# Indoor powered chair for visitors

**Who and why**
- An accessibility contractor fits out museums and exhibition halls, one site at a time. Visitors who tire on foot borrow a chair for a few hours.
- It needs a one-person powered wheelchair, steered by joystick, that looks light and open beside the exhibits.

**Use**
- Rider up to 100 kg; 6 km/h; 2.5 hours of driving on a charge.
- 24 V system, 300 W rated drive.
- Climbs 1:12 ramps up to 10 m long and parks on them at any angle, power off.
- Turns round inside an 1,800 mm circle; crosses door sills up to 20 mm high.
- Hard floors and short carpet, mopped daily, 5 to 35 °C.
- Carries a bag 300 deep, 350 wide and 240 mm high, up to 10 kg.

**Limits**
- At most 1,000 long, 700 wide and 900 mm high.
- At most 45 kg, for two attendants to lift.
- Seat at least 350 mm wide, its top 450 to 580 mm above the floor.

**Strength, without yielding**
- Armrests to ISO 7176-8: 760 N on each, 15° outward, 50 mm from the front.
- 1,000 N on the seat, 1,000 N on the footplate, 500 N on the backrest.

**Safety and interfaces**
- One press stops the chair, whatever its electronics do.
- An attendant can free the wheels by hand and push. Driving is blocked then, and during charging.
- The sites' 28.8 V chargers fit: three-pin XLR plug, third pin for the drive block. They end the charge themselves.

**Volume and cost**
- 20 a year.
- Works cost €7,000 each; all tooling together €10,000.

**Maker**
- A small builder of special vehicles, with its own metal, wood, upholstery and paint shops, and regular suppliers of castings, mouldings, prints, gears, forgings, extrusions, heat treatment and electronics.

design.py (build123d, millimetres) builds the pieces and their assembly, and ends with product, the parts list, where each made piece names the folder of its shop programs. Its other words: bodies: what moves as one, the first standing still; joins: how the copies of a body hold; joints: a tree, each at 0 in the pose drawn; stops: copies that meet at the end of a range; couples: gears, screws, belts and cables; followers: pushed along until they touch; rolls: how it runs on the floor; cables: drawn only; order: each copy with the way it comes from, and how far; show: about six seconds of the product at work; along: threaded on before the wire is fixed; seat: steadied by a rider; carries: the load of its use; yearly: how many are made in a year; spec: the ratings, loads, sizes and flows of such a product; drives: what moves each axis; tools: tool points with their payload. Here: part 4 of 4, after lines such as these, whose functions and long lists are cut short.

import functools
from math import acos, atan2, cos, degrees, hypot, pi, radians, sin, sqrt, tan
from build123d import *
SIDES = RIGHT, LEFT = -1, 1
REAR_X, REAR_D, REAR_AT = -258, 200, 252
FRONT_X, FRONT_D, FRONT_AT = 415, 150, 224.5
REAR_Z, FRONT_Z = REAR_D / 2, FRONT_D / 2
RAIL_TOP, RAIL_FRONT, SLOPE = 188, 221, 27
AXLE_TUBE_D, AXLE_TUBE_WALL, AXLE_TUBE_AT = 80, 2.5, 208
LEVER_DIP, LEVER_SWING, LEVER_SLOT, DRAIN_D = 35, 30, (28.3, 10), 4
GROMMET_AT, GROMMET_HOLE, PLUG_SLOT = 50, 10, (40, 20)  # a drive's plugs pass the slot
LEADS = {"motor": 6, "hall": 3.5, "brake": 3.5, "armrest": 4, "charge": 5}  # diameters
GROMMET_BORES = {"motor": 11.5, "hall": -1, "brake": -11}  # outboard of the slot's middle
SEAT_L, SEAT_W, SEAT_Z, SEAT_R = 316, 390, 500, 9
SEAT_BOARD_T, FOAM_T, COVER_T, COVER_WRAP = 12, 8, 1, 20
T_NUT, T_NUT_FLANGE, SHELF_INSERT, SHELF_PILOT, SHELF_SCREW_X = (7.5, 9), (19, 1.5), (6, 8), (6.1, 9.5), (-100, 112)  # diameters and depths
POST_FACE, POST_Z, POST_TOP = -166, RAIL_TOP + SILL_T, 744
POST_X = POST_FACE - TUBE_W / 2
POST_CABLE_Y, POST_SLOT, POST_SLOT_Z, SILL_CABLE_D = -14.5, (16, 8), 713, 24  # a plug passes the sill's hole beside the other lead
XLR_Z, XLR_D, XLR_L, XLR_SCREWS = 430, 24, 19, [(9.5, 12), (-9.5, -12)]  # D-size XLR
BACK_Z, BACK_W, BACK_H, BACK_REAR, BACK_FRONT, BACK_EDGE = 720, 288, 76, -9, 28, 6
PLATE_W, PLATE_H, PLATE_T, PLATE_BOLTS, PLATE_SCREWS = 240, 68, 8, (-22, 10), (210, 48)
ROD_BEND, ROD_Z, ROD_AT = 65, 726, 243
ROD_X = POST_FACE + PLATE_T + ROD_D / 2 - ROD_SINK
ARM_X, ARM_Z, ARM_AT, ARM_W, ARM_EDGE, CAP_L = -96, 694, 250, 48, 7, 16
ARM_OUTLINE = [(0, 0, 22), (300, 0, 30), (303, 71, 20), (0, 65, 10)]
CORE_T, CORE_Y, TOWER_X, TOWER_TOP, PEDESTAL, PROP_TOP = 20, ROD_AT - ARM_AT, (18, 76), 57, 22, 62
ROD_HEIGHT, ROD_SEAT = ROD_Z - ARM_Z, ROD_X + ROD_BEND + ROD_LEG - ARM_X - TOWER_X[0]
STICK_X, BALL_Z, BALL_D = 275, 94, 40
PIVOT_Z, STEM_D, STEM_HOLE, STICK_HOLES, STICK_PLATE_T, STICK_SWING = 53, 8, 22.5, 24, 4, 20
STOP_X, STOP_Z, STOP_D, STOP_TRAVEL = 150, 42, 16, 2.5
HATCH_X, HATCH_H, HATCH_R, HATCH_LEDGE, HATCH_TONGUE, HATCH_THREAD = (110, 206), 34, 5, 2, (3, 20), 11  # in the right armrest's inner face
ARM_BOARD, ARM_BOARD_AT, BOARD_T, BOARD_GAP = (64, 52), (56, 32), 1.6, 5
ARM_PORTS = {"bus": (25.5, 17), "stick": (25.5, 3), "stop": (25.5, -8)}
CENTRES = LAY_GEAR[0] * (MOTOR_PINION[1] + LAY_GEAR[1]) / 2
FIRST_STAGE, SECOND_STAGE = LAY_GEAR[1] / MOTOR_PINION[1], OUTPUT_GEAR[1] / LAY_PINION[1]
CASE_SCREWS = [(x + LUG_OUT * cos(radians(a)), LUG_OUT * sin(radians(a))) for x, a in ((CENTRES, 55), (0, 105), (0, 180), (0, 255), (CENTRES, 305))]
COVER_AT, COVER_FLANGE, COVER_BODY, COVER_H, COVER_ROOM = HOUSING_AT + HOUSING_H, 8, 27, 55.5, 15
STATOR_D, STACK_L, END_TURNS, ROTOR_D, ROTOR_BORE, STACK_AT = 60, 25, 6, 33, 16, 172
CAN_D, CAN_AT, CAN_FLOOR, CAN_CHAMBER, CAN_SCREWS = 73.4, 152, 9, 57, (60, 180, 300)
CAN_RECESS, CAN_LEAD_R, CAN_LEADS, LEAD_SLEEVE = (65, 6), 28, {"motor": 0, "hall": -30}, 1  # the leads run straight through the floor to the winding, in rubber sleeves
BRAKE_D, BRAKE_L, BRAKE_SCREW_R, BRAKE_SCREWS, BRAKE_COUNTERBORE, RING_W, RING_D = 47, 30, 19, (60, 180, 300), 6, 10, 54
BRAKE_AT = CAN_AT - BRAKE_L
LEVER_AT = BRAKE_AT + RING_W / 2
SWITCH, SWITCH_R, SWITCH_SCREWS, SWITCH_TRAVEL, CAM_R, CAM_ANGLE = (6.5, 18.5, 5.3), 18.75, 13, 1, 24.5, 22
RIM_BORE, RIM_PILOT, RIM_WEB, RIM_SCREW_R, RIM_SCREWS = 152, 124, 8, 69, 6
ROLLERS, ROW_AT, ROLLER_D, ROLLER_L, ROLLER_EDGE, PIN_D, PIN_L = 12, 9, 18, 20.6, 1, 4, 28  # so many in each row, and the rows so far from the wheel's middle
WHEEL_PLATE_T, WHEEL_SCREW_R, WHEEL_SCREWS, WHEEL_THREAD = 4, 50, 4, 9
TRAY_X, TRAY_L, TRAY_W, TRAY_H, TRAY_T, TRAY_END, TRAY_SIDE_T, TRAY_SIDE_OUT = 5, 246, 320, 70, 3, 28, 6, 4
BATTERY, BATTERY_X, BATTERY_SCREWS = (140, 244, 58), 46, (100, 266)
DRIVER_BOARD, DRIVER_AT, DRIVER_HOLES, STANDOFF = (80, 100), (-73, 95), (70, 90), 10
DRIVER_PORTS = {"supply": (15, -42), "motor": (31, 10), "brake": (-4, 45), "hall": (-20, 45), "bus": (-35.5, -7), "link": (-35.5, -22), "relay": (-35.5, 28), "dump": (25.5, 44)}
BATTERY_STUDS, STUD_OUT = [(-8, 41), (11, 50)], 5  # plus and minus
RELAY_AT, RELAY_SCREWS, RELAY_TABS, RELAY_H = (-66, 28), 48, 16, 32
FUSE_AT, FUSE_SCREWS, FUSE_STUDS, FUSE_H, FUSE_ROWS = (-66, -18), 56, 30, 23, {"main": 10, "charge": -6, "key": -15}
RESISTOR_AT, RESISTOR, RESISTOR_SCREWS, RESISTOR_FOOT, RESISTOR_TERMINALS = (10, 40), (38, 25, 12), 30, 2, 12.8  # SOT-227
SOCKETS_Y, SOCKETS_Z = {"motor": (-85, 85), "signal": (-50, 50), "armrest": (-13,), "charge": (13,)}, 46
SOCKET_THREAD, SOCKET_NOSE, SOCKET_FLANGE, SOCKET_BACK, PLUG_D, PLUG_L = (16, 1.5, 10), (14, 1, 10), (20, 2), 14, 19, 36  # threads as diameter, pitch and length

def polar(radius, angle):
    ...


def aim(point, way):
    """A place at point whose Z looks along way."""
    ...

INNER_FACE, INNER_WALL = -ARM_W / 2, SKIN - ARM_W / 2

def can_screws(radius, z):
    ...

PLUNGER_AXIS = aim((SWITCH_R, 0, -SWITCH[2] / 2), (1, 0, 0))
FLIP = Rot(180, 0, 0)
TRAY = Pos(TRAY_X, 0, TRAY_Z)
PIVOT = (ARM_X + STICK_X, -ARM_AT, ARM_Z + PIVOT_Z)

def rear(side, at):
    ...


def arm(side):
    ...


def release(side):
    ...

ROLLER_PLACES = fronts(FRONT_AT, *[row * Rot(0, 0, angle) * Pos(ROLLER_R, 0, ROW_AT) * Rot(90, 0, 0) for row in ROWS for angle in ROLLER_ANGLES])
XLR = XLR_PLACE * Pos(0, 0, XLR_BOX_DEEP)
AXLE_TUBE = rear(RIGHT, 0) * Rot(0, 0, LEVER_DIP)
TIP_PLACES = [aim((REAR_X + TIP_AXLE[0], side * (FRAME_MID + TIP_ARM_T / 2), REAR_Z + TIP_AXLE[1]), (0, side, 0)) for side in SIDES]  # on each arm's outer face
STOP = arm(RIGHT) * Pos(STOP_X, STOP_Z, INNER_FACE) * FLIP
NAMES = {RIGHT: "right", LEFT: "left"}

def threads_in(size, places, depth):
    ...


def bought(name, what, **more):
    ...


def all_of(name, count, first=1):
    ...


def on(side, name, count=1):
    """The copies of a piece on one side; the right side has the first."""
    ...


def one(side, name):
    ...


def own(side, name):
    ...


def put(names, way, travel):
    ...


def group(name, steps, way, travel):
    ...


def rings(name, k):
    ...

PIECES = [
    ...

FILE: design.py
    bought("Post spacer", "spacer M8, 12 x 22", material="steel", finish="zinc steel", grams=10), bought("Bearer spacer", "spacer M8, 12 x 42", material="steel", finish="zinc steel", grams=19),
    bought("Socket spacer", "spacer M6, 8 x 42", material="steel", finish="zinc steel", grams=7), bought("Lid spacer", "spacer M5, 10 x 2", material="aluminium", finish="aluminium", grams=0.3),
    bought("T-nut", "pronged T-nut M6 x 9", material="steel", finish="zinc steel", grams=4, threads=threads_in(6, [Pos(0, 0, T_NUT_FLANGE[1])], T_NUT[1] + T_NUT_FLANGE[1])),
    bought("Shelf insert", "knurled insert M4 x 8", material="brass", finish="brass", grams=1, threads=threads_in(4, [FLIP], SHELF_INSERT[1])),
    *[bought(name, what) for name, what in {
        "Cover dowel": "ISO2338 4x12", "Can screw": "ISO10642 M3x12", "Brake screw": "ISO4762 M3x30", "Hatch screw": "ISO10642 M4x16",
        "Cover screw": "ISO4762 M4x16", "Drive screw": "ISO4762 M6x20", "Rim screw": "ISO10642 M4x12", "Hub screw": "ISO10642 M10x25", "Fender insert": "INSERT M4x5",
        "Rear fender screw": "ISO7380 M4x8", "Wheel plate screw": "ISO10642 M4x12", "Axle bolt": "ISO4762 M12x100", "Axle washer": "ISO7089 M12", "Axle nut": "ISO7040 M12",
        "Front fender screw": "ISO4762 M4x30", "Pod screw": "ISO7380 M4x8", "Pillar screw": "ISO4762 M4x35", "Loop bolt": "ISO4762 M8x20", "Washer": "ISO7089 M8", "Seat screw": "ISO4762 M6x14",
        "Shelf screw": "ISO7380 M4x10", "Switch screw": "ISO7380 M3x10", "Panel screw": "TAPPING 3.9x9.5", "Socket bolt": "ISO4762 M6x60", "Socket nut": "ISO7040 M6", "Post bolt": "ISO4762 M8x90",
        "Post nut": "ISO7040 M8", "Back bolt": "ISO4762 M8x45", "Tip bolt": "ISO4762 M8x45", "Tip nut": "ISO7040 M8", "Tip washer": "ISO7089 M8", "Backrest screw": "TAPPING 3.9x22", "Core set screw": "ISO4026 M6x16", "Cap screw": "ISO7380 M4x10",
        "Shell screw": "ISO7380 M4x10", "Joystick plate screw": "ISO7380 M4x12", "Joystick screw": "ISO7380 M3x6", "Joystick board screw": "ISO7380 M3x12",
        "Tray screw": "ISO7380 M5x14", "Clinch nut": "CLINCH M5", "Standoff": "STANDOFF M3x10", "Mounting screw": "ISO7380 M5x10", "Driver board screw": "ISO7380 M3x10",
        "Socket screw": "ISO7380 M3x6", "Housing screw": "ISO7380 M4x8", "Lower panel screw": "ISO7380 M4x8", "Resistor screw": "ISO7380 M4x8"}.items()],
]

UP, DOWN, AHEAD, BEHIND = (0, 0, 1), (0, 0, -1), (1, 0, 0), (-1, 0, 0)
# Machine screws in metal take medium thread locker unless they have a locknut; it also seals those that pass the tray's floor and sides.
# Axle bolts are tightened to 30 N m, hub screws to 40, the backrest's bolts to 20, and screws in inserts to 1.
bodies, joints, couples, followers, joins, stops, wheels, motors = {"frame": []}, [], [], [], [], [], [], []
chassis, running_gear, body_work, arm_work = [{"put": ["Axle tube-1"]}], [], [], []

for side in SIDES:
    hand, out, inward = NAMES[side], (0, side, 0), (0, -side, 0)
    lay_bearings, wheel_bearings, front_bearings = ([rings(name, k + 2 * (side == LEFT)) for k in (1, 2)] for name in ("Lay bearing", "Wheel bearing", "Front bearing"))
    pinion_bearing, tail_bearing = (rings(name, 1 + (side == LEFT)) for name in ("Pinion bearing", "Tail bearing"))
    rollers, bushes, pins = (on(side, name, 2 * ROLLERS) for name in ("Roller", "Roller bush", "Roller pin"))
    sleeves, spacers, waves, plates = (on(side, name, 2) for name in ("Shaft sleeve", "Axle spacer", "Wave washer", "Wheel plate"))
    plate_screws = on(side, "Wheel plate screw", 2 * WHEEL_SCREWS)
    rear_inserts, front_insert, pod_inserts = on(side, "Fender insert", 3), f"Fender insert-{7 + (side == LEFT)}", all_of("Fender insert", 2, 9 + 2 * (side == LEFT))
    pillar_insert, rear_disc, front_disc = (f"{name}-{k + (side == LEFT)}" for name, k in (("Fender insert", 13), ("Wheel disc", 1), ("Wheel disc", 3)))
    roller_places = ROLLER_PLACES[2 * ROLLERS * (side == LEFT):]
    roller_axes = [place.z_axis.direction for place in roller_places]
    it = functools.partial(one, side)

    bodies[f"{hand} rear wheel"] = [it("Output shaft"), *[pair[0] for pair in wheel_bearings], *sleeves, it("Wheel hub"), it("Rim"), it("Tyre"),
                                    *on(side, "Rim screw", RIM_SCREWS), it("Hub washer"), it("Hub screw")]
    bodies[f"{hand} layshaft"] = [it("Layshaft"), it("Gear key"), it("Lay gear"), *[pair[0] for pair in lay_bearings]]
    bodies[f"{hand} rotor"] = [it("Rotor shaft"), it("Motor rotor"), pinion_bearing[0], tail_bearing[0], it("Brake disc")]
    bodies[f"{hand} brake release"] = [it("Brake release ring"), it("Release lever"), it("Slot shutter")]
    bodies[f"{hand} switch plunger"] = [it("Switch plunger")]
    bodies[f"{hand} tip wheel"] = [it("Tip wheel")]
    joints.append({"name": f"{hand} tip wheel", "type": "hinge", "on": "frame", "moves": f"{hand} tip wheel", "at": list(TIP_PLACES[side == LEFT].position), "axis": [0, 1, 0]})
    bodies[f"{hand} front wheel"] = [it("Front hub"), *on(side, "Hub circlip", 2), *[pair[1] for pair in front_bearings], *pins, *plates, *plate_screws]
    for name, x, at, z in (("rear wheel", REAR_X, REAR_AT, REAR_Z), ("layshaft", REAR_X + CENTRES, COVER_AT, REAR_Z), ("rotor", REAR_X, STACK_AT, REAR_Z), ("front wheel", FRONT_X, FRONT_AT, FRONT_Z)):
        joints.append({"name": f"{hand} {name}", "type": "hinge", "on": "frame", "moves": f"{hand} {name}", "at": [x, side * at, z], "axis": [0, 1, 0]})
    joints.append({"name": f"{hand} brake release", "type": "hinge", "on": "frame", "moves": f"{hand} brake release", "at": [REAR_X, side * LEVER_AT, REAR_Z], "axis": [0, -1, 0],
                   "range": [0, LEVER_SWING], "holds_by": [it("Brake release ring"), it("Brake body")]})  # by the brake's own detent at each end
    stops += [{"joint": f"{hand} brake release", "at": at, "between": [it("Release lever"), "Axle tube-1"]} for at in (0, LEVER_SWING)]
    joints.append({"name": f"{hand} release switch", "type": "slide", "on": "frame", "moves": f"{hand} switch plunger", "at": list((rear(side, BRAKE_AT) * PLUNGER_AXIS).position),
                   "axis": list(AHEAD), "range": [0, SWITCH_TRAVEL]})
    followers.append({"joint": f"{hand} release switch", "between": [it("Switch plunger"), it("Brake release ring")], "toward": 1})
    for k, (roller, bush, place) in enumerate(zip(rollers, bushes, roller_places), 1):
        bodies[f"{hand} roller {k}"] = [roller, bush]
        joints.append({"name": f"{hand} roller {k}", "type": "hinge", "on": f"{hand} front wheel", "moves": f"{hand} roller {k}", "at": list(place.position), "axis": list(place.z_axis.direction)})
        joins.append([roller, bush, "overmould"])
    couples += [{"follows": f"{hand} layshaft", "drive": f"{hand} rear wheel", "ratio": -SECOND_STAGE, "between": [it("Layshaft"), it("Output shaft")]},
                {"follows": f"{hand} rotor", "drive": f"{hand} layshaft", "ratio": -FIRST_STAGE, "between": [it("Rotor shaft"), it("Lay gear")]}]
    motors.append({"joint": f"{hand} rear wheel", "by": [it("Motor stator"), it("Motor rotor")], "rated": 7, "peak": 24, "speed": 955, "brake": True})
    wheels += [[f"{hand} rear wheel", it("Tyre")], [f"{hand} front wheel", *rollers]]

    # TIG welds
    joins += [[a, b, "weld"] for a, b in ((it("Drive flange"), "Axle tube-1"), (it("Rear strut"), "Axle tube-1"), (it("Tip arm"), "Axle tube-1"), (it("Side rail"), it("Rear strut")), (it("Front strut"), it("Side rail")),
                                          (it("Axle boss"), it("Front strut")), ("Footplate pan-1", it("Front strut")), (it("Foot beam"), "Footplate pan-1"), ("Foot cross tube-1", it("Foot beam")),
                                          (it("Tray side"), "Battery tray-1"), (it("Loop bracket"), it("Side rail")), ("Front sill-1", it("Side rail")),
                                          ("Rear sill-1", it("Side rail")), (it("Sill gusset"), it("Rear strut")), (it("Sill gusset"), "Rear sill-1"),
                                          (it("Seat cheek"), "Rear seat bearer-1"), (it("Seat cheek"), "Front seat bearer-1"), (it("Link rod"), "Back plate-1"))]
    joins += [[a, b, "press"] for a, b in (
        (pinion_bearing[0], it("Rotor shaft")), (tail_bearing[0], it("Rotor shaft")), (it("Motor lead sleeve"), it("Motor can")), (it("Hall lead sleeve"), it("Motor can")),
        (it("Lay gear"), it("Layshaft")), (lay_bearings[0][0], it("Layshaft")), (lay_bearings[1][1], it("Gear cover")), (it("Shear pin"), "Post-1"), (it("Shear pin"), "Back plate-1"),
        *[(pair[0], it("Output shaft")) for pair in wheel_bearings], *[(pair[1], it("Gear cover")) for pair in wheel_bearings], (it("Shaft seal"), it("Gear cover")),
        *[(dowel, it("Gear housing")) for dowel in on(side, "Cover dowel", 2)], *[(pair[1], it("Front hub")) for pair in front_bearings], (it("Tyre"), it("Rim")),
        *[(insert, own(side, "rear fender")) for insert in rear_inserts], *[(insert, own(side, "front fender")) for insert in (front_insert, *pod_inserts)],
        (pillar_insert, own(side, "pod")))]
    joins += [[it("Motor stator"), it("Motor can"), "glue"], [it("Motor rotor"), it("Rotor shaft"), "glue"]]  # retaining compound; the brake's disc slides on its flat
    joins += [[rear_disc, own(side, "rear fender"), "snap"], [front_disc, own(side, "pod"), "snap"]]

    chassis += [put(it("Rear strut"), (cos(radians(SLOPE)), 0, sin(radians(SLOPE))), 30), put(it("Drive flange"), out, 20), put(it("Side rail"), AHEAD, 30),
                put(it("Front strut"), AHEAD, 30), put(it("Axle boss"), out, 50), put(it("Loop bracket"), DOWN, 20)]
    drive = [
        {"put": [it("Gear housing")]}, put(on(side, "Cover dowel", 2), out, 15), put(waves[1], out, 25),
        *group(f"{hand} rotor", [{"put": [it("Rotor shaft")]}, put(it("Motor rotor"), inward, 80), put(pinion_bearing, out, 35), put(tail_bearing, inward, 45)], inward, 40),
        *group(f"{hand} stator", [{"put": [it("Motor can")]}, put([it("Motor lead sleeve"), it("Hall lead sleeve")], inward, 15), put(waves[0], out, 65),
                                  put([it("Motor stator"), it("Hall board")], out, 55)], inward, 100),
        *[put(screw, place.z_axis.direction, 20) for screw, place in zip(on(side, "Can screw", 3), [rear(side, 0) * at for at in can_screws(0, 0)])],
        put([it("Brake body"), it("Brake disc"), it("Brake release ring")], inward, 40), put(on(side, "Brake screw", 3), inward, 35),
        put([it("Release switch"), it("Switch plunger")], inward, 15), put(on(side, "Switch screw", 2), inward, 20),
        *group(f"{hand} layshaft", [{"put": [it("Layshaft")]}, put(it("Gear key"), AHEAD, 10), put(it("Lay gear"), inward, 20), put(lay_bearings[0], inward, 15)], out, 25),
        put(it("Cover O-ring"), out, 30),
        *group(f"{hand} output", [{"put": [it("Gear cover")]}, put(lay_bearings[1], inward, 30), put(wheel_bearings[1], inward, 55), put(sleeves[0], inward, 45),
                                  put(wheel_bearings[0], inward, 35), put(it("Circlip"), inward, 25), put(it("Output shaft"), inward, 70), put(it("Shaft seal"), out, 25),
                                  put(sleeves[1], out, 25)], out, 30),
        put(on(side, "Cover screw", len(CASE_SCREWS)), out, 20)]
    lever = release(side) * aim((0, 0, 0), AHEAD)
    roller_rows = []
    for row, way in enumerate((inward, out)):
        for k in range(row * ROLLERS, (row + 1) * ROLLERS):  # the roller comes moulded on its bush
            roller_rows += group(f"{hand} roller {k + 1}", [{"put": [bushes[k]]}, put(rollers[k], roller_axes[k], 25), put(pins[k], roller_axes[k], 30)], way, 30)
        roller_rows += [put(plates[row], way, 20), put(plate_screws[row * WHEEL_SCREWS:(row + 1) * WHEEL_SCREWS], way, 20)]
    running_gear += [
        *group(f"{hand} drive", drive, out, 105), put(it("Fender plate"), out, 85), put(on(side, "Drive screw", 4), out, 25), put(it("Tube grommet"), AXLE_TUBE.x_axis.direction, 15),
        put(it("Slot shutter"), lever.z_axis.direction, 20), put(it("Release lever"), lever.z_axis.direction, 30),
        *group(f"{hand} rear wheel", [{"put": [it("Rim")]}, put(it("Tyre"), out, 45), put(it("Wheel hub"), out, 15), put(on(side, "Rim screw", RIM_SCREWS), out, 15)], out, 75),
        put(it("Hub washer"), out, 10), put(it("Hub screw"), out, 30),
        put([it("Tip sleeve"), it("Tip wheel")], out, 25), put(it("Tip washer"), out, 10), put(it("Tip bolt"), out, 50), put(it("Tip nut"), inward, 20),
        {"group": f"{hand} rear fender", "steps": [{"put": [own(side, "rear fender")]}, put(rear_inserts, inward, 10)]},
        {"put": [f"@{hand} rear fender"], "path": [[6, 0, 11], [0, side * 85, 0]]},
        *[{"put": [screw], "path": [[0, -side * 15, 0], way]} for screw, way in zip(on(side, "Rear fender screw", 3), ([0, 0, -120], [-170, 0, 0], [-80, 0, 0]))],
        put(rear_disc, out, 20),
        *group(f"{hand} front fender", [{"put": [own(side, "front fender")]}, put(front_insert, inward, 10), put(pod_inserts, out, 10)], out, 25),
        put(it("Front fender screw"), inward, 35),
        {"group": f"{hand} front wheel", "steps": [
            {"put": [it("Front hub")]}, put(on(side, "Hub circlip", 2)[0], inward, 15), put(on(side, "Hub circlip", 2)[1], out, 15),
            put(front_bearings[0], inward, 15), put(spacers[0], out, 20), put(front_bearings[1], out, 15),
            *roller_rows, put(it("Axle collar"), inward, 10)]},
        put(f"@{hand} front wheel", DOWN, 160),
        put(spacers[1], out, 25), put(it("Axle bolt"), out, 105), put(it("Axle washer"), inward, 30), put(it("Axle nut"), inward, 30),
        *group(f"{hand} pod", [{"put": [own(side, "pod")]}, put(pillar_insert, inward, 10)], out, 90),
        put(on(side, "Pod screw", 2), out, 35), put(it("Pillar screw"), inward, 80), put(front_disc, out, 20)]
    body_work += [put(own(side, "loop"), UP, 100), put(on(side, "Washer", 7)[:4], inward, 10), put(on(side, "Loop bolt", 7)[:4], inward, 25)]
    arm_work += [put(own(side, "armrest cap"), AHEAD, 75), put(it("Armrest core"), AHEAD, 55), put(it("Core dog screw"), DOWN, 30), put(it("Core set screw"), UP, 20), put(it("Cap screw"), BEHIND, 30)]

bodies |= {"joystick yoke": ["Joystick yoke-1"], "joystick": ["Joystick gimbal-1", "Joystick stem-1", "Joystick ball-1"], "stop button": ["Stop button-1"]}
# The joystick's own spring centres it, and its round gate ends the swing at the same angle in every direction
joints += [
    {"name": "joystick forward", "type": "hinge", "on": "frame", "moves": "joystick yoke", "at": list(PIVOT), "axis": [0, 1, 0], "range": [-STICK_SWING, STICK_SWING],
     "holds_by": ["Joystick yoke-1", "Joystick module-1"]},
    {"name": "joystick sideways", "type": "hinge", "on": "joystick yoke", "moves": "joystick", "at": list(PIVOT), "axis": [1, 0, 0], "range": [-STICK_SWING, STICK_SWING],
     "holds_by": ["Joystick gimbal-1", "Joystick yoke-1"]},
    {"name": "stop button", "type": "slide", "on": "frame", "moves": "stop button", "at": list(STOP.position), "axis": [0, -1, 0], "range": [0, STOP_TRAVEL],
     "holds_by": ["Stop button-1", "Stop switch-1"]}]
stops += [{"joint": "stop button", "at": at, "between": ["Stop button-1", "Stop switch-1"]} for at in (0, STOP_TRAVEL)]
joins += [["Foot cross tube-1", "Footplate pan-1", "weld"], ["Post socket-1", "Rear sill-1", "weld"],
          ["Footplate cover-1", "Footplate pan-1", "glue"],  # elastic polyurethane adhesive
          ["Seat foam-1", "Seat board-1", "glue"], ["Seat cover-1", "Seat board-1", "glue"], ["Joystick ball-1", "Joystick stem-1", "glue"],
          ["Post plug-1", "Post-1", "press"], ["Sill bush-1", "Rear sill-1", "press"], ["Rod liner-1", "Link rod-1", "glue"], ["Stop switch-1", "Stop hatch-1", "snap"],
          *[[name, "Tray lid-1", "glue"] for name in ("Lid gasket-1", *all_of("Lid spacer", 4))],
          *[[pipe, "Right armrest shell-1", "glue"] for pipe in all_of("Light pipe", 3)],
          *[[insert, "Shelf-1", "glue"] for insert in all_of("Shelf insert", 4)],
          *[[nut, "Seat board-1", "press"] for nut in all_of("T-nut", 4)],  # held by their prongs
          *[[nut, "Battery tray-1", "press"] for nut in all_of("Clinch nut", 8) + all_of("Standoff", 8)]]  # self-clinching

TO_RIGHT, TO_LEFT = (0, -1, 0), (0, 1, 0)
WALL_SOCKETS, PLUGS = ([copy for name, places in SOCKETS_Y.items() for copy in all_of(f"{name.capitalize()} {part}", len(places))] for part in ("socket", "plug"))
# Each weldment is coated, and the arm frame hardened, before anything is fitted to it. The post gets its two leads before its spacers; the tray is wired and closed on the bench.
order = [
    *chassis, put("Footplate pan-1", UP, 60), put(all_of("Foot beam", 2), DOWN, 40), put("Foot cross tube-1", DOWN, 40), put(["Front sill-1", "Rear sill-1"], UP, 20),
    put(all_of("Sill gusset", 2), BEHIND, 20), put(all_of("Tip arm", 2), BEHIND, 30), put("Post socket-1", UP, 20),
    *group("post", [{"put": ["Post-1"]}, put("Lead grommet-1", BEHIND, 10), put("Socket spacer-1", TO_RIGHT, 45),
                    *group("charging socket", [{"put": ["Socket housing-1"]}, put("Charging socket-1", BEHIND, 25), put(all_of("Socket screw", 2), AHEAD, 40)], BEHIND, 15),
                    put(all_of("Housing screw", 2), BEHIND, 15)], UP, 50),
    put("Socket bolt-1", TO_RIGHT, 65), put("Socket nut-1", TO_LEFT, 15), put("Sill bush-1", DOWN, 15),
    *group("shelf", [{"put": ["Shelf-1"]}, put(all_of("Shelf insert", 4), DOWN, 15)], UP, 30), put(all_of("Shelf screw", 4), DOWN, 55),
    *body_work, put("Footplate cover-1", UP, 50), *running_gear,
    *group("seat frame", [{"put": ["Rear seat bearer-1"]}, put("Seat cheek-1", TO_RIGHT, 20), put("Front seat bearer-1", TO_LEFT, 20), put("Seat cheek-2", TO_LEFT, 20),
                          put("Rear panel-1", BEHIND, 20), put(all_of("Panel screw", 2), BEHIND, 15)], UP, 520),
    *[step for side in SIDES for step in (put(on(side, "Washer", 7)[4:], (0, -side, 0), 10), put(on(side, "Loop bolt", 7)[4:], (0, -side, 0), 25))],
    put("Lower panel screw-1", AHEAD, 15), put("Post spacer-1", BEHIND, 30), put("Bearer spacer-1", AHEAD, 50), put("Washer-15", BEHIND, 10), put("Post bolt-1", BEHIND, 95), put("Post nut-1", AHEAD, 20),
    *group("arm frame", [{"put": ["Back plate-1"]}, put(all_of("Link rod", 2), AHEAD, 20), {"put": ["Rod liner-1"], "in_place": "threaded"}], AHEAD, 20),
    put(all_of("Shear pin", 2), AHEAD, 40), put("Clamp plate-1", BEHIND, 10), put(all_of("Back washer", 2), AHEAD, 10), put(all_of("Back bolt", 2), AHEAD, 50), put("Post plug-1", UP, 15),
    put("Backrest rear shell-1", BEHIND, 45), put("Backrest front shell-1", AHEAD, 25), put(all_of("Backrest screw", 4), BEHIND, 30), *arm_work,
    put("Joystick plate-1", UP, 10), put(all_of("Joystick plate screw", 2), UP, 15), put(["Joystick module-1", "Joystick yoke-1", "Joystick gimbal-1"], UP, 15), put(all_of("Joystick screw", 4), UP, 40),
    put(all_of("Board spacer", 3), TO_RIGHT, 10), put("Joystick board-1", TO_RIGHT, 15), put(all_of("Joystick board screw", 3), TO_RIGHT, 20),
    put(["Right armrest shell-1", "Left armrest shell-1"], AHEAD, 290), put(all_of("Shell screw", 4), DOWN, 15), put(all_of("Light pipe", 3), TO_RIGHT, 15),
    {"group": "hatch", "steps": [{"put": ["Stop hatch-1"]}, put(["Stop switch-1", "Stop button-1"], TO_LEFT, 30)]},
    {"put": ["@hatch"], "turn": {"at": list((arm(RIGHT) * Pos(HATCH_X[0], STOP_Z, INNER_FACE)).position), "axis": list(UP), "angle": 10}, "path": [[5, 0, 0], [0, 35, 0]]},
    put(all_of("Hatch screw", 2), TO_LEFT, 20), put("Joystick stem-1", UP, 25), put("Joystick ball-1", UP, 25),
    *group("tray", [{"put": ["Battery tray-1"]}, put("Tray side-1", TO_RIGHT, 10), put("Tray side-2", TO_LEFT, 10), put(all_of("Clinch nut", 8), DOWN, 10), put(all_of("Standoff", 8), DOWN, 15),
                    *[put(names, (0, -side, 0), 15) for side in SIDES for names in (on(side, "Braking resistor"), on(side, "Resistor screw", 2))],
                    put(all_of("Motor driver board", 2), UP, 65), put(all_of("Driver board screw", 8), UP, 65),
                    put([*WALL_SOCKETS, "Vent-1"], BEHIND, 20), put(all_of("Wall nut", len(WALL_SOCKETS) + 1), AHEAD, 15),
                    put(["Battery-1", "Main relay-1", "Fuse holder-1"], UP, 75), put(all_of("Mounting screw", 8), UP, 70),
                    *group("lid", [{"put": ["Tray lid-1"]}, put(["Lid gasket-1", *all_of("Lid spacer", 4)], DOWN, 10)], UP, 15)], DOWN, 85),
    put(all_of("Tray screw", 4), DOWN, 20), put(PLUGS, BEHIND, 15),
    *group("seat", [{"put": ["Seat board-1"]}, put(all_of("T-nut", 4), UP, 15), put("Seat foam-1", UP, 15), put("Seat cover-1", UP, 30)], UP, 30), put(all_of("Seat screw", 4), DOWN, 40)]


def cable(diameter, colour, *corners):
    """A cable on the frame: straight runs, and at each corner a bend of over three diameters, or of the radius given after its place."""
    points = [Vector(tuple(corner)[:3]) for corner in corners]
    runs = [(end - start).normalized() for start, end in zip(points, points[1:])]
    through = [(points[0], runs[0])]
    for point, corner, into, onward in zip(points[1:], corners[1:], runs, runs[1:]):
        radius, half = (*tuple(corner), CABLE_BEND * diameter)[3], radians(into.get_angle(onward)) / 2
        if half > 0.01:
            through += [(point - into * radius * tan(half), into), (point + (onward - into).normalized() * radius * (1 / cos(half) - 1), (into + onward).normalized()),
                        (point + onward * radius * tan(half), onward)]
    through.append((points[-1], runs[-1]))
    return {"d": diameter, "finish": f"{colour} rubber", "through": [["frame", list(at), list(way)] for at, way in through]}


def in_tray(*places):
    return [(TRAY * Pos(place)).position for place in places]


def in_arm(*places):
    return [(arm(RIGHT) * Pos(place)).position for place in places]


def port(side, name, z, x=0, y=0):
    """In the tray: from that height down into a driver's socket."""
    x, y = DRIVER_AT[0] + DRIVER_PORTS[name][0] + x, side * DRIVER_AT[1] + DRIVER_PORTS[name][1] + y
    return [(x, y, z), (x, y, STANDOFF + BOARD_T + SOCKET_MOUTH.get(name, 6))]


def arm_port(name, lead, aside=0):
    """In the armrest: from that far ahead back into a socket of the joystick board."""
    y, z = ARM_BOARD_AT[1] + ARM_PORTS[name][1] + aside, CORE_Y + CORE_T / 2 + BOARD_GAP + BOARD_T + 2.5
    return [(ARM_BOARD_AT[0] + ARM_BOARD[0] / 2 + ahead, y, z) for ahead in (lead, 0)]

def wall(name, side=RIGHT, ahead=8, y=0, z=0):
    """In the tray: from the back of a socket in the rear wall to so far ahead of it."""
    x, middle = SOCKET_BACK - TRAY_L / 2, SOCKETS_Y[name][0 if side == RIGHT else -1]
    return [(x + run, middle + y, SOCKETS_Z + z) for run in (0, ahead)]


def into_plug(name, side=RIGHT, lead=14, y=0):
    """From that far behind a plug into its cord grip."""
    x, middle = -TRAY_L / 2 - SOCKET_FLANGE[1] - PLUG_L, SOCKETS_Y[name][0 if side == RIGHT else -1]
    return in_tray((x - lead, middle + y, SOCKETS_Z), (x, middle + y, SOCKETS_Z))


def drive_lead(side, name, colour, past_brake, in_tube, plug):
    """From a drive along the axle tube and through its grommet to a plug: places as (radius, angle, at), and then as (toward the grommet, aside, at)."""
    bore = GROMMET_AT + GROMMET_BORES[name]
    in_tube = [*in_tube, (in_tube[-1][0], 0, bore), (AXLE_TUBE_D / 2 + 12, 0, bore)]
    return cable(LEADS[name], colour, *[(rear(side, at) * Pos(polar(radius, angle))).position for radius, angle, at in past_brake],
                 *[(AXLE_TUBE * Pos(ahead, aside, -side * at)).position for ahead, aside, at in in_tube], *plug)


def from_winding(name, start):
    """Through the can's floor, then outward to pass the brake's release ring."""
    outside = RING_D / 2 + LEADS[name] / 2 + 0.6
    return [(radius, CAN_LEADS[name], at) for radius, at in ((CAN_LEAD_R, start), (CAN_LEAD_R, CAN_AT - 4), (outside, BRAKE_AT + RING_W + 4), (outside, BRAKE_AT - 10))]


def dump_lead(side, hand):
    """From a driver to one terminal of its braking resistor."""
    y, z = side * (TRAY_W / 2 - RESISTOR[2] - 1.5), RESISTOR_AT[1] + hand * RESISTOR_TERMINALS / 2
    rise = port(side, "dump", z if side == LEFT else 58, x=-2 * hand * side)[::-1]
    across = [(2 * hand - 36, -75, 58), (2 * hand - 36, y, 58), (-14, y, z)] if side == RIGHT else [(-20, y, z)]
    return cable(2, "orange", *in_tray(*rise, *across, (RESISTOR_AT[0] - 3.5, y, z)))


def switch_lead(side, hand):
    """From the release switch in a loop back into the brake, whose cable carries it on."""
    start, end = (SWITCH_R, hand * 2), polar(21, hand * 42)
    return cable(1.2, "white", *[(rear(side, BRAKE_AT) * Pos(*at, z)).position for at, z in ((start, -SWITCH[2]), (start, -12), (end, -12), (end, 0))])


CABLE_BEND, SOCKET_MOUTH = 3.3, {"motor": 23, "supply": 13, "dump": 9.4}
BATTERY_FACE, HIGH_RUN = BATTERY_X - BATTERY[0] / 2, TRAY_H - 5
FUSE_IN, FUSE_OUT, CHARGE_TAB, KEY_TAB = ((FUSE_AT[0] + hand * FUSE_STUDS / 2, FUSE_AT[1] + FUSE_ROWS[row]) for hand, row in ((1, "main"), (-1, "main"), (-1, "charge"), (-1, "key")))
RELAY_IN, RELAY_OUT, COIL_MINUS, COIL_PLUS = ((RELAY_AT[0] + hand * RELAY_TABS / 2, RELAY_AT[1] + y) for y in (-5, 8) for hand in SIDES)
FUSE_TOP, RELAY_TOP = TRAY_T + FUSE_H, TRAY_T + RELAY_H
(PLUS_Y, PLUS_Z), (MINUS_Y, MINUS_Z) = ((y, TRAY_T + z) for y, z in BATTERY_STUDS)
POST_REAR_RUN, POST_FRONT_RUN = POST_X - 6.5, POST_X + 6.75  # the two leads pass the socket's spacer on either side

# Supply rails
#   25.6 V, 40 A: battery, 40 A fuse, main relay, then 20 A to each driver's bridge. Nothing else hangs on this rail but the braking resistors.
#   28.8 V, 5 A: from the charging socket through a 7.5 A fuse to the battery. The charger ends the charge, so the protection board stays closed.
#   25.6 V, 1.2 A (KEY, and RUN behind the stop button): from the battery through a 2 A fuse and the stop button to both brakes, the relay's coil and all three boards' controls.
#   12 V 0.1 A (gates), 5 V 0.2 A (Hall sensors, joystick) and 3.3 V 0.1 A (controllers): made on each board from RUN.
# Loads and inputs
#   Each motor (7 A rated, 20 A for seconds): its own driver's bridge, by three cores of 1.5 mm2 and the motor plug.
#   Each brake (0.42 A): that driver's brake output, by a four-core lead whose other two cores take the release switch to its input, and the signal plug.
#   Each motor's Hall sensors and thermistor: that driver's Hall input, by a six-core lead and the same signal plug.
#   Each braking resistor (4.4 A, 130 W at 29.6 V): that driver's chopper, which takes what a full battery refuses; a 6 degree descent returns 70 W a side.
#   Joystick and stop button: the joystick board; its five-core lead runs through rod and post to the right driver, and RUN and CAN go on to the left.
#   The stop button, which is also the on/off switch, itself breaks the brakes' current, the gates' supply and the relay's: the springs set both brakes, whatever
#   the controllers do and however fast the motors turn, and even with a welded relay.
#   At switch-on each bridge charges from RUN through 470 ohms; the right driver closes the relay 2 s later, if a pulse of its chopper has shown it open.
#   A freed brake's switch ties that driver's release input to minus, and so does a charger's plug by pin 3: the controllers then block driving.
# Steering, ramps, the limits on current, voltage and winding temperature, and that block are the controllers' firmware, which isn't part of this design
cables = [
    *[lead for side in SIDES for lead in (
        drive_lead(side, "motor", "black", from_winding("motor", STACK_AT - END_TURNS), [(12, 0, 90)], into_plug("motor", side)),
        drive_lead(side, "hall", "blue", from_winding("hall", STACK_AT - END_TURNS - BOARD_T), [(10, side * 16, 92), (0, 0, 70)], into_plug("signal", side, y=side * 2)),
        drive_lead(side, "brake", "grey", [(20, 240, BRAKE_AT), (20, 240, BRAKE_AT - 10)], [(-8, 0, 80)], into_plug("signal", side, y=-side * 2)),
        switch_lead(side, 1), switch_lead(side, -1), dump_lead(side, 1), dump_lead(side, -1),
        *[cable(2.6, colour, *in_tray(*wall("motor", side, y=3 * k), *port(side, "motor", SOCKETS_Z, y=10 * k))) for k, colour in ((1, "yellow"), (0, "green"), (-1, "blue"))])],
    *[cable(LEADS[name], colour, *in_tray(wall("signal", RIGHT, z=z)[0], *port(RIGHT, name, SOCKETS_Z + z))) for name, colour, z in (("hall", "blue", -2.5), ("brake", "grey", 2.5))],
    *[cable(LEADS[name], colour, *in_tray(*wall("signal", LEFT, ahead, z=z), (SOCKET_BACK - TRAY_L / 2 + ahead, 76, 35), *port(LEFT, name, 35)))
      for name, colour, ahead, z in (("hall", "blue", 16, -2.5), ("brake", "grey", 32, 2.5))],
    cable(5, "red", *in_tray((BATTERY_FACE - STUD_OUT, PLUS_Y, PLUS_Z), (*FUSE_IN, PLUS_Z), (*FUSE_IN, FUSE_TOP))),
    cable(5, "red", *in_tray((*FUSE_OUT, FUSE_TOP), (*FUSE_OUT, 52), (RELAY_IN[0], RELAY_IN[1] + 2, 52), (RELAY_IN[0], RELAY_IN[1] + 2, RELAY_TOP))),
    cable(3.5, "red", *in_tray((RELAY_OUT[0], RELAY_OUT[1] - 2, RELAY_TOP), (RELAY_OUT[0], RELAY_OUT[1] - 2, HIGH_RUN), *port(RIGHT, "supply", HIGH_RUN, x=3.6))),
    cable(3.5, "red", *in_tray((RELAY_OUT[0], RELAY_OUT[1] + 2, RELAY_TOP), (RELAY_OUT[0], RELAY_OUT[1] + 2, MINUS_Z), *port(LEFT, "supply", MINUS_Z, x=3.6))),
    cable(3.5, "black", *in_tray((BATTERY_FACE - 3, MINUS_Y - 4, MINUS_Z), (BATTERY_FACE - 3, -110, MINUS_Z), *port(RIGHT, "supply", MINUS_Z, x=-3.6))),
    cable(3.5, "black", *in_tray((BATTERY_FACE - 3, MINUS_Y + 4, MINUS_Z), (BATTERY_FACE - 3, 79, MINUS_Z), (-61.6, 79, MINUS_Z), *port(LEFT, "supply", MINUS_Z, x=-3.6))),
    cable(2.2, "red", *in_tray(*wall("charge", ahead=10, y=-3, z=-1), (-97, CHARGE_TAB[1], 35), (*CHARGE_TAB, 35), (*CHARGE_TAB, FUSE_TOP))),
    cable(2.2, "black", *in_tray(*wall("charge", ahead=14, y=3, z=-1), (-84, MINUS_Y - 2, 39), (BATTERY_FACE - 3, MINUS_Y, 39), (BATTERY_FACE - 3, MINUS_Y, MINUS_Z - 4))),
    cable(1.2, "white", *in_tray(*wall("charge", ahead=5, z=-4), (-104, 0, 34), (-104, -42, 34), *port(RIGHT, "relay", 34, y=-3.75))),
    cable(1.6, "red", *in_tray((*KEY_TAB, FUSE_TOP), (*KEY_TAB, 33), (-99, -36, 30.5), (-101, -60, 30.5), *port(RIGHT, "relay", 30.5, y=-1.25))),
    cable(1.6, "yellow", *in_tray((*COIL_PLUS, RELAY_TOP), (*COIL_PLUS, 42), (-66, 41, 42), (-94, 41, 42), (-108.5, 25, 27), *port(RIGHT, "relay", 27, y=1.25))),
    cable(1.6, "black", *in_tray((*COIL_MINUS, RELAY_TOP), (*COIL_MINUS, 41), (-90, 34, 41), (-103, 20, 24), *port(RIGHT, "relay", 24, y=3.75))),
    cable(3, "grey", *in_tray(*port(RIGHT, "link", HIGH_RUN + 1)[::-1], *port(LEFT, "link", HIGH_RUN + 1))),
    cable(LEADS["armrest"], "black", *in_tray(*wall("armrest", ahead=17), (-92, -42, 60), *port(RIGHT, "bus", 60))),
    cable(LEADS["armrest"], "black", *in_arm(*arm_port("bus", 30)[::-1], (118, ROD_HEIGHT - 3, CORE_Y - 3), (TOWER_X[1] + 10, ROD_HEIGHT, CORE_Y)),
          (ROD_X, -ROD_AT, ROD_Z, ROD_BEND), (ROD_X, POST_CABLE_Y, ROD_Z), (POST_REAR_RUN, POST_CABLE_Y, POST_SLOT_Z - 13), (POST_REAR_RUN, POST_CABLE_Y, POST_Z + 90),
          (POST_REAR_RUN, -4.5, POST_Z + 35), (POST_REAR_RUN, -4.5, POST_Z + 13), (POST_X - 3, -4.5, POST_Z - 1), (POST_X - 3, -4.5, RAIL_TOP - 2), *into_plug("armrest", lead=25)),
    cable(LEADS["charge"], "black", (XLR * Pos(0, 0, -XLR_L)).position, (POST_FRONT_RUN, 0, XLR_Z), (POST_FRONT_RUN, 0, XLR_Z - 30), (POST_FRONT_RUN, 8, POST_Z + 130), (POST_FRONT_RUN, 8, POST_Z + 55),
          (POST_FRONT_RUN, 4, POST_Z + 30), (POST_FRONT_RUN, 4, POST_Z + 13), (POST_X + 2.5, 4, POST_Z - 1), (POST_X + 2.5, 4, RAIL_TOP - 1), *into_plug("charge", lead=20)),
    cable(3, "grey", *in_arm((STICK_X - 13, 35, 0), (245, 35, 0), *arm_port("stick", 132))),
    *[cable(1.6, colour, *in_arm((STOP_X, STOP_Z + 3 * hand, 0), (STOP_X, STOP_Z + 3 * hand, 17), (180 + 3 * hand, STOP_Z + 3 * hand, 17), (180 + 3 * hand, 25 - 2 * hand, 17),
                                 (125, 25 - 2 * hand, 17), *arm_port("stop", 17, -hand))) for hand, colour in ((1, "red"), (-1, "yellow"))],  # with slack to lift the hatch off
]

product = {
    "name": "Personal mobility wheelchair",
    "yearly": 20,
    "pieces": {name: piece for entry in PIECES for name, piece in entry.items()},
    "bodies": bodies,
    "joins": joins,
    "joints": joints,
    "stops": stops,
    "couples": couples,
    "followers": followers,
    "drives": motors,
    "rolls": {"along": [1, 0, 0], "wheels": wheels},
    "tools": [{"on": "Seat board-1", "at": [0, 0, SEAT_Z + SEAT_BOARD_T], "payload_kg": 100}],
    "seat": "Seat cover-1",
    "carries": [{"on": ["Seat board-1"], "newtons": 1000}, {"on": ["Footplate pan-1"], "newtons": 1000}, {"on": ["Shelf-1"], "newtons": 100}],
    "cables": cables,
    "order": order,
    "show": [{"move": {"joystick forward": STICK_SWING}, "seconds": 0.5}, {"move": {"roll": 600}, "seconds": 2},
             {"move": {"joystick forward": 0, "joystick sideways": STICK_SWING}, "seconds": 0.5}, {"move": {"joystick sideways": -STICK_SWING}, "seconds": 0.5},
             {"move": {"joystick forward": -STICK_SWING, "joystick sideways": 0}, "seconds": 0.4}, {"move": {"roll": 0}, "seconds": 1.8},
             {"move": {"joystick forward": 0, "stop button": STOP_TRAVEL}, "seconds": 0.4}],
    "spec": {"size": [989, 624, 808], "grams": 40000,
             "volts": 24, "watts": 300, "run_hours": 2.5,
             # ISO 7176-8 for a rider of 100 kg: 760 N on an armrest, 15 degrees outward and 50 from its front
             "loads": [*[{"on": one(side, "Armrest core"), "newtons": 760, "way": [0, side * sin(radians(15)), -cos(radians(15))], "at": [ARM_X + ARM_OUTLINE[1][0] - 50, side * ARM_AT, ARM_Z + PEDESTAL]}
                         for side in SIDES],
                       {"on": "Back plate-1", "newtons": 500, "way": BEHIND, "at": [POST_FACE + PLATE_T, 0, BACK_Z]}]},
}
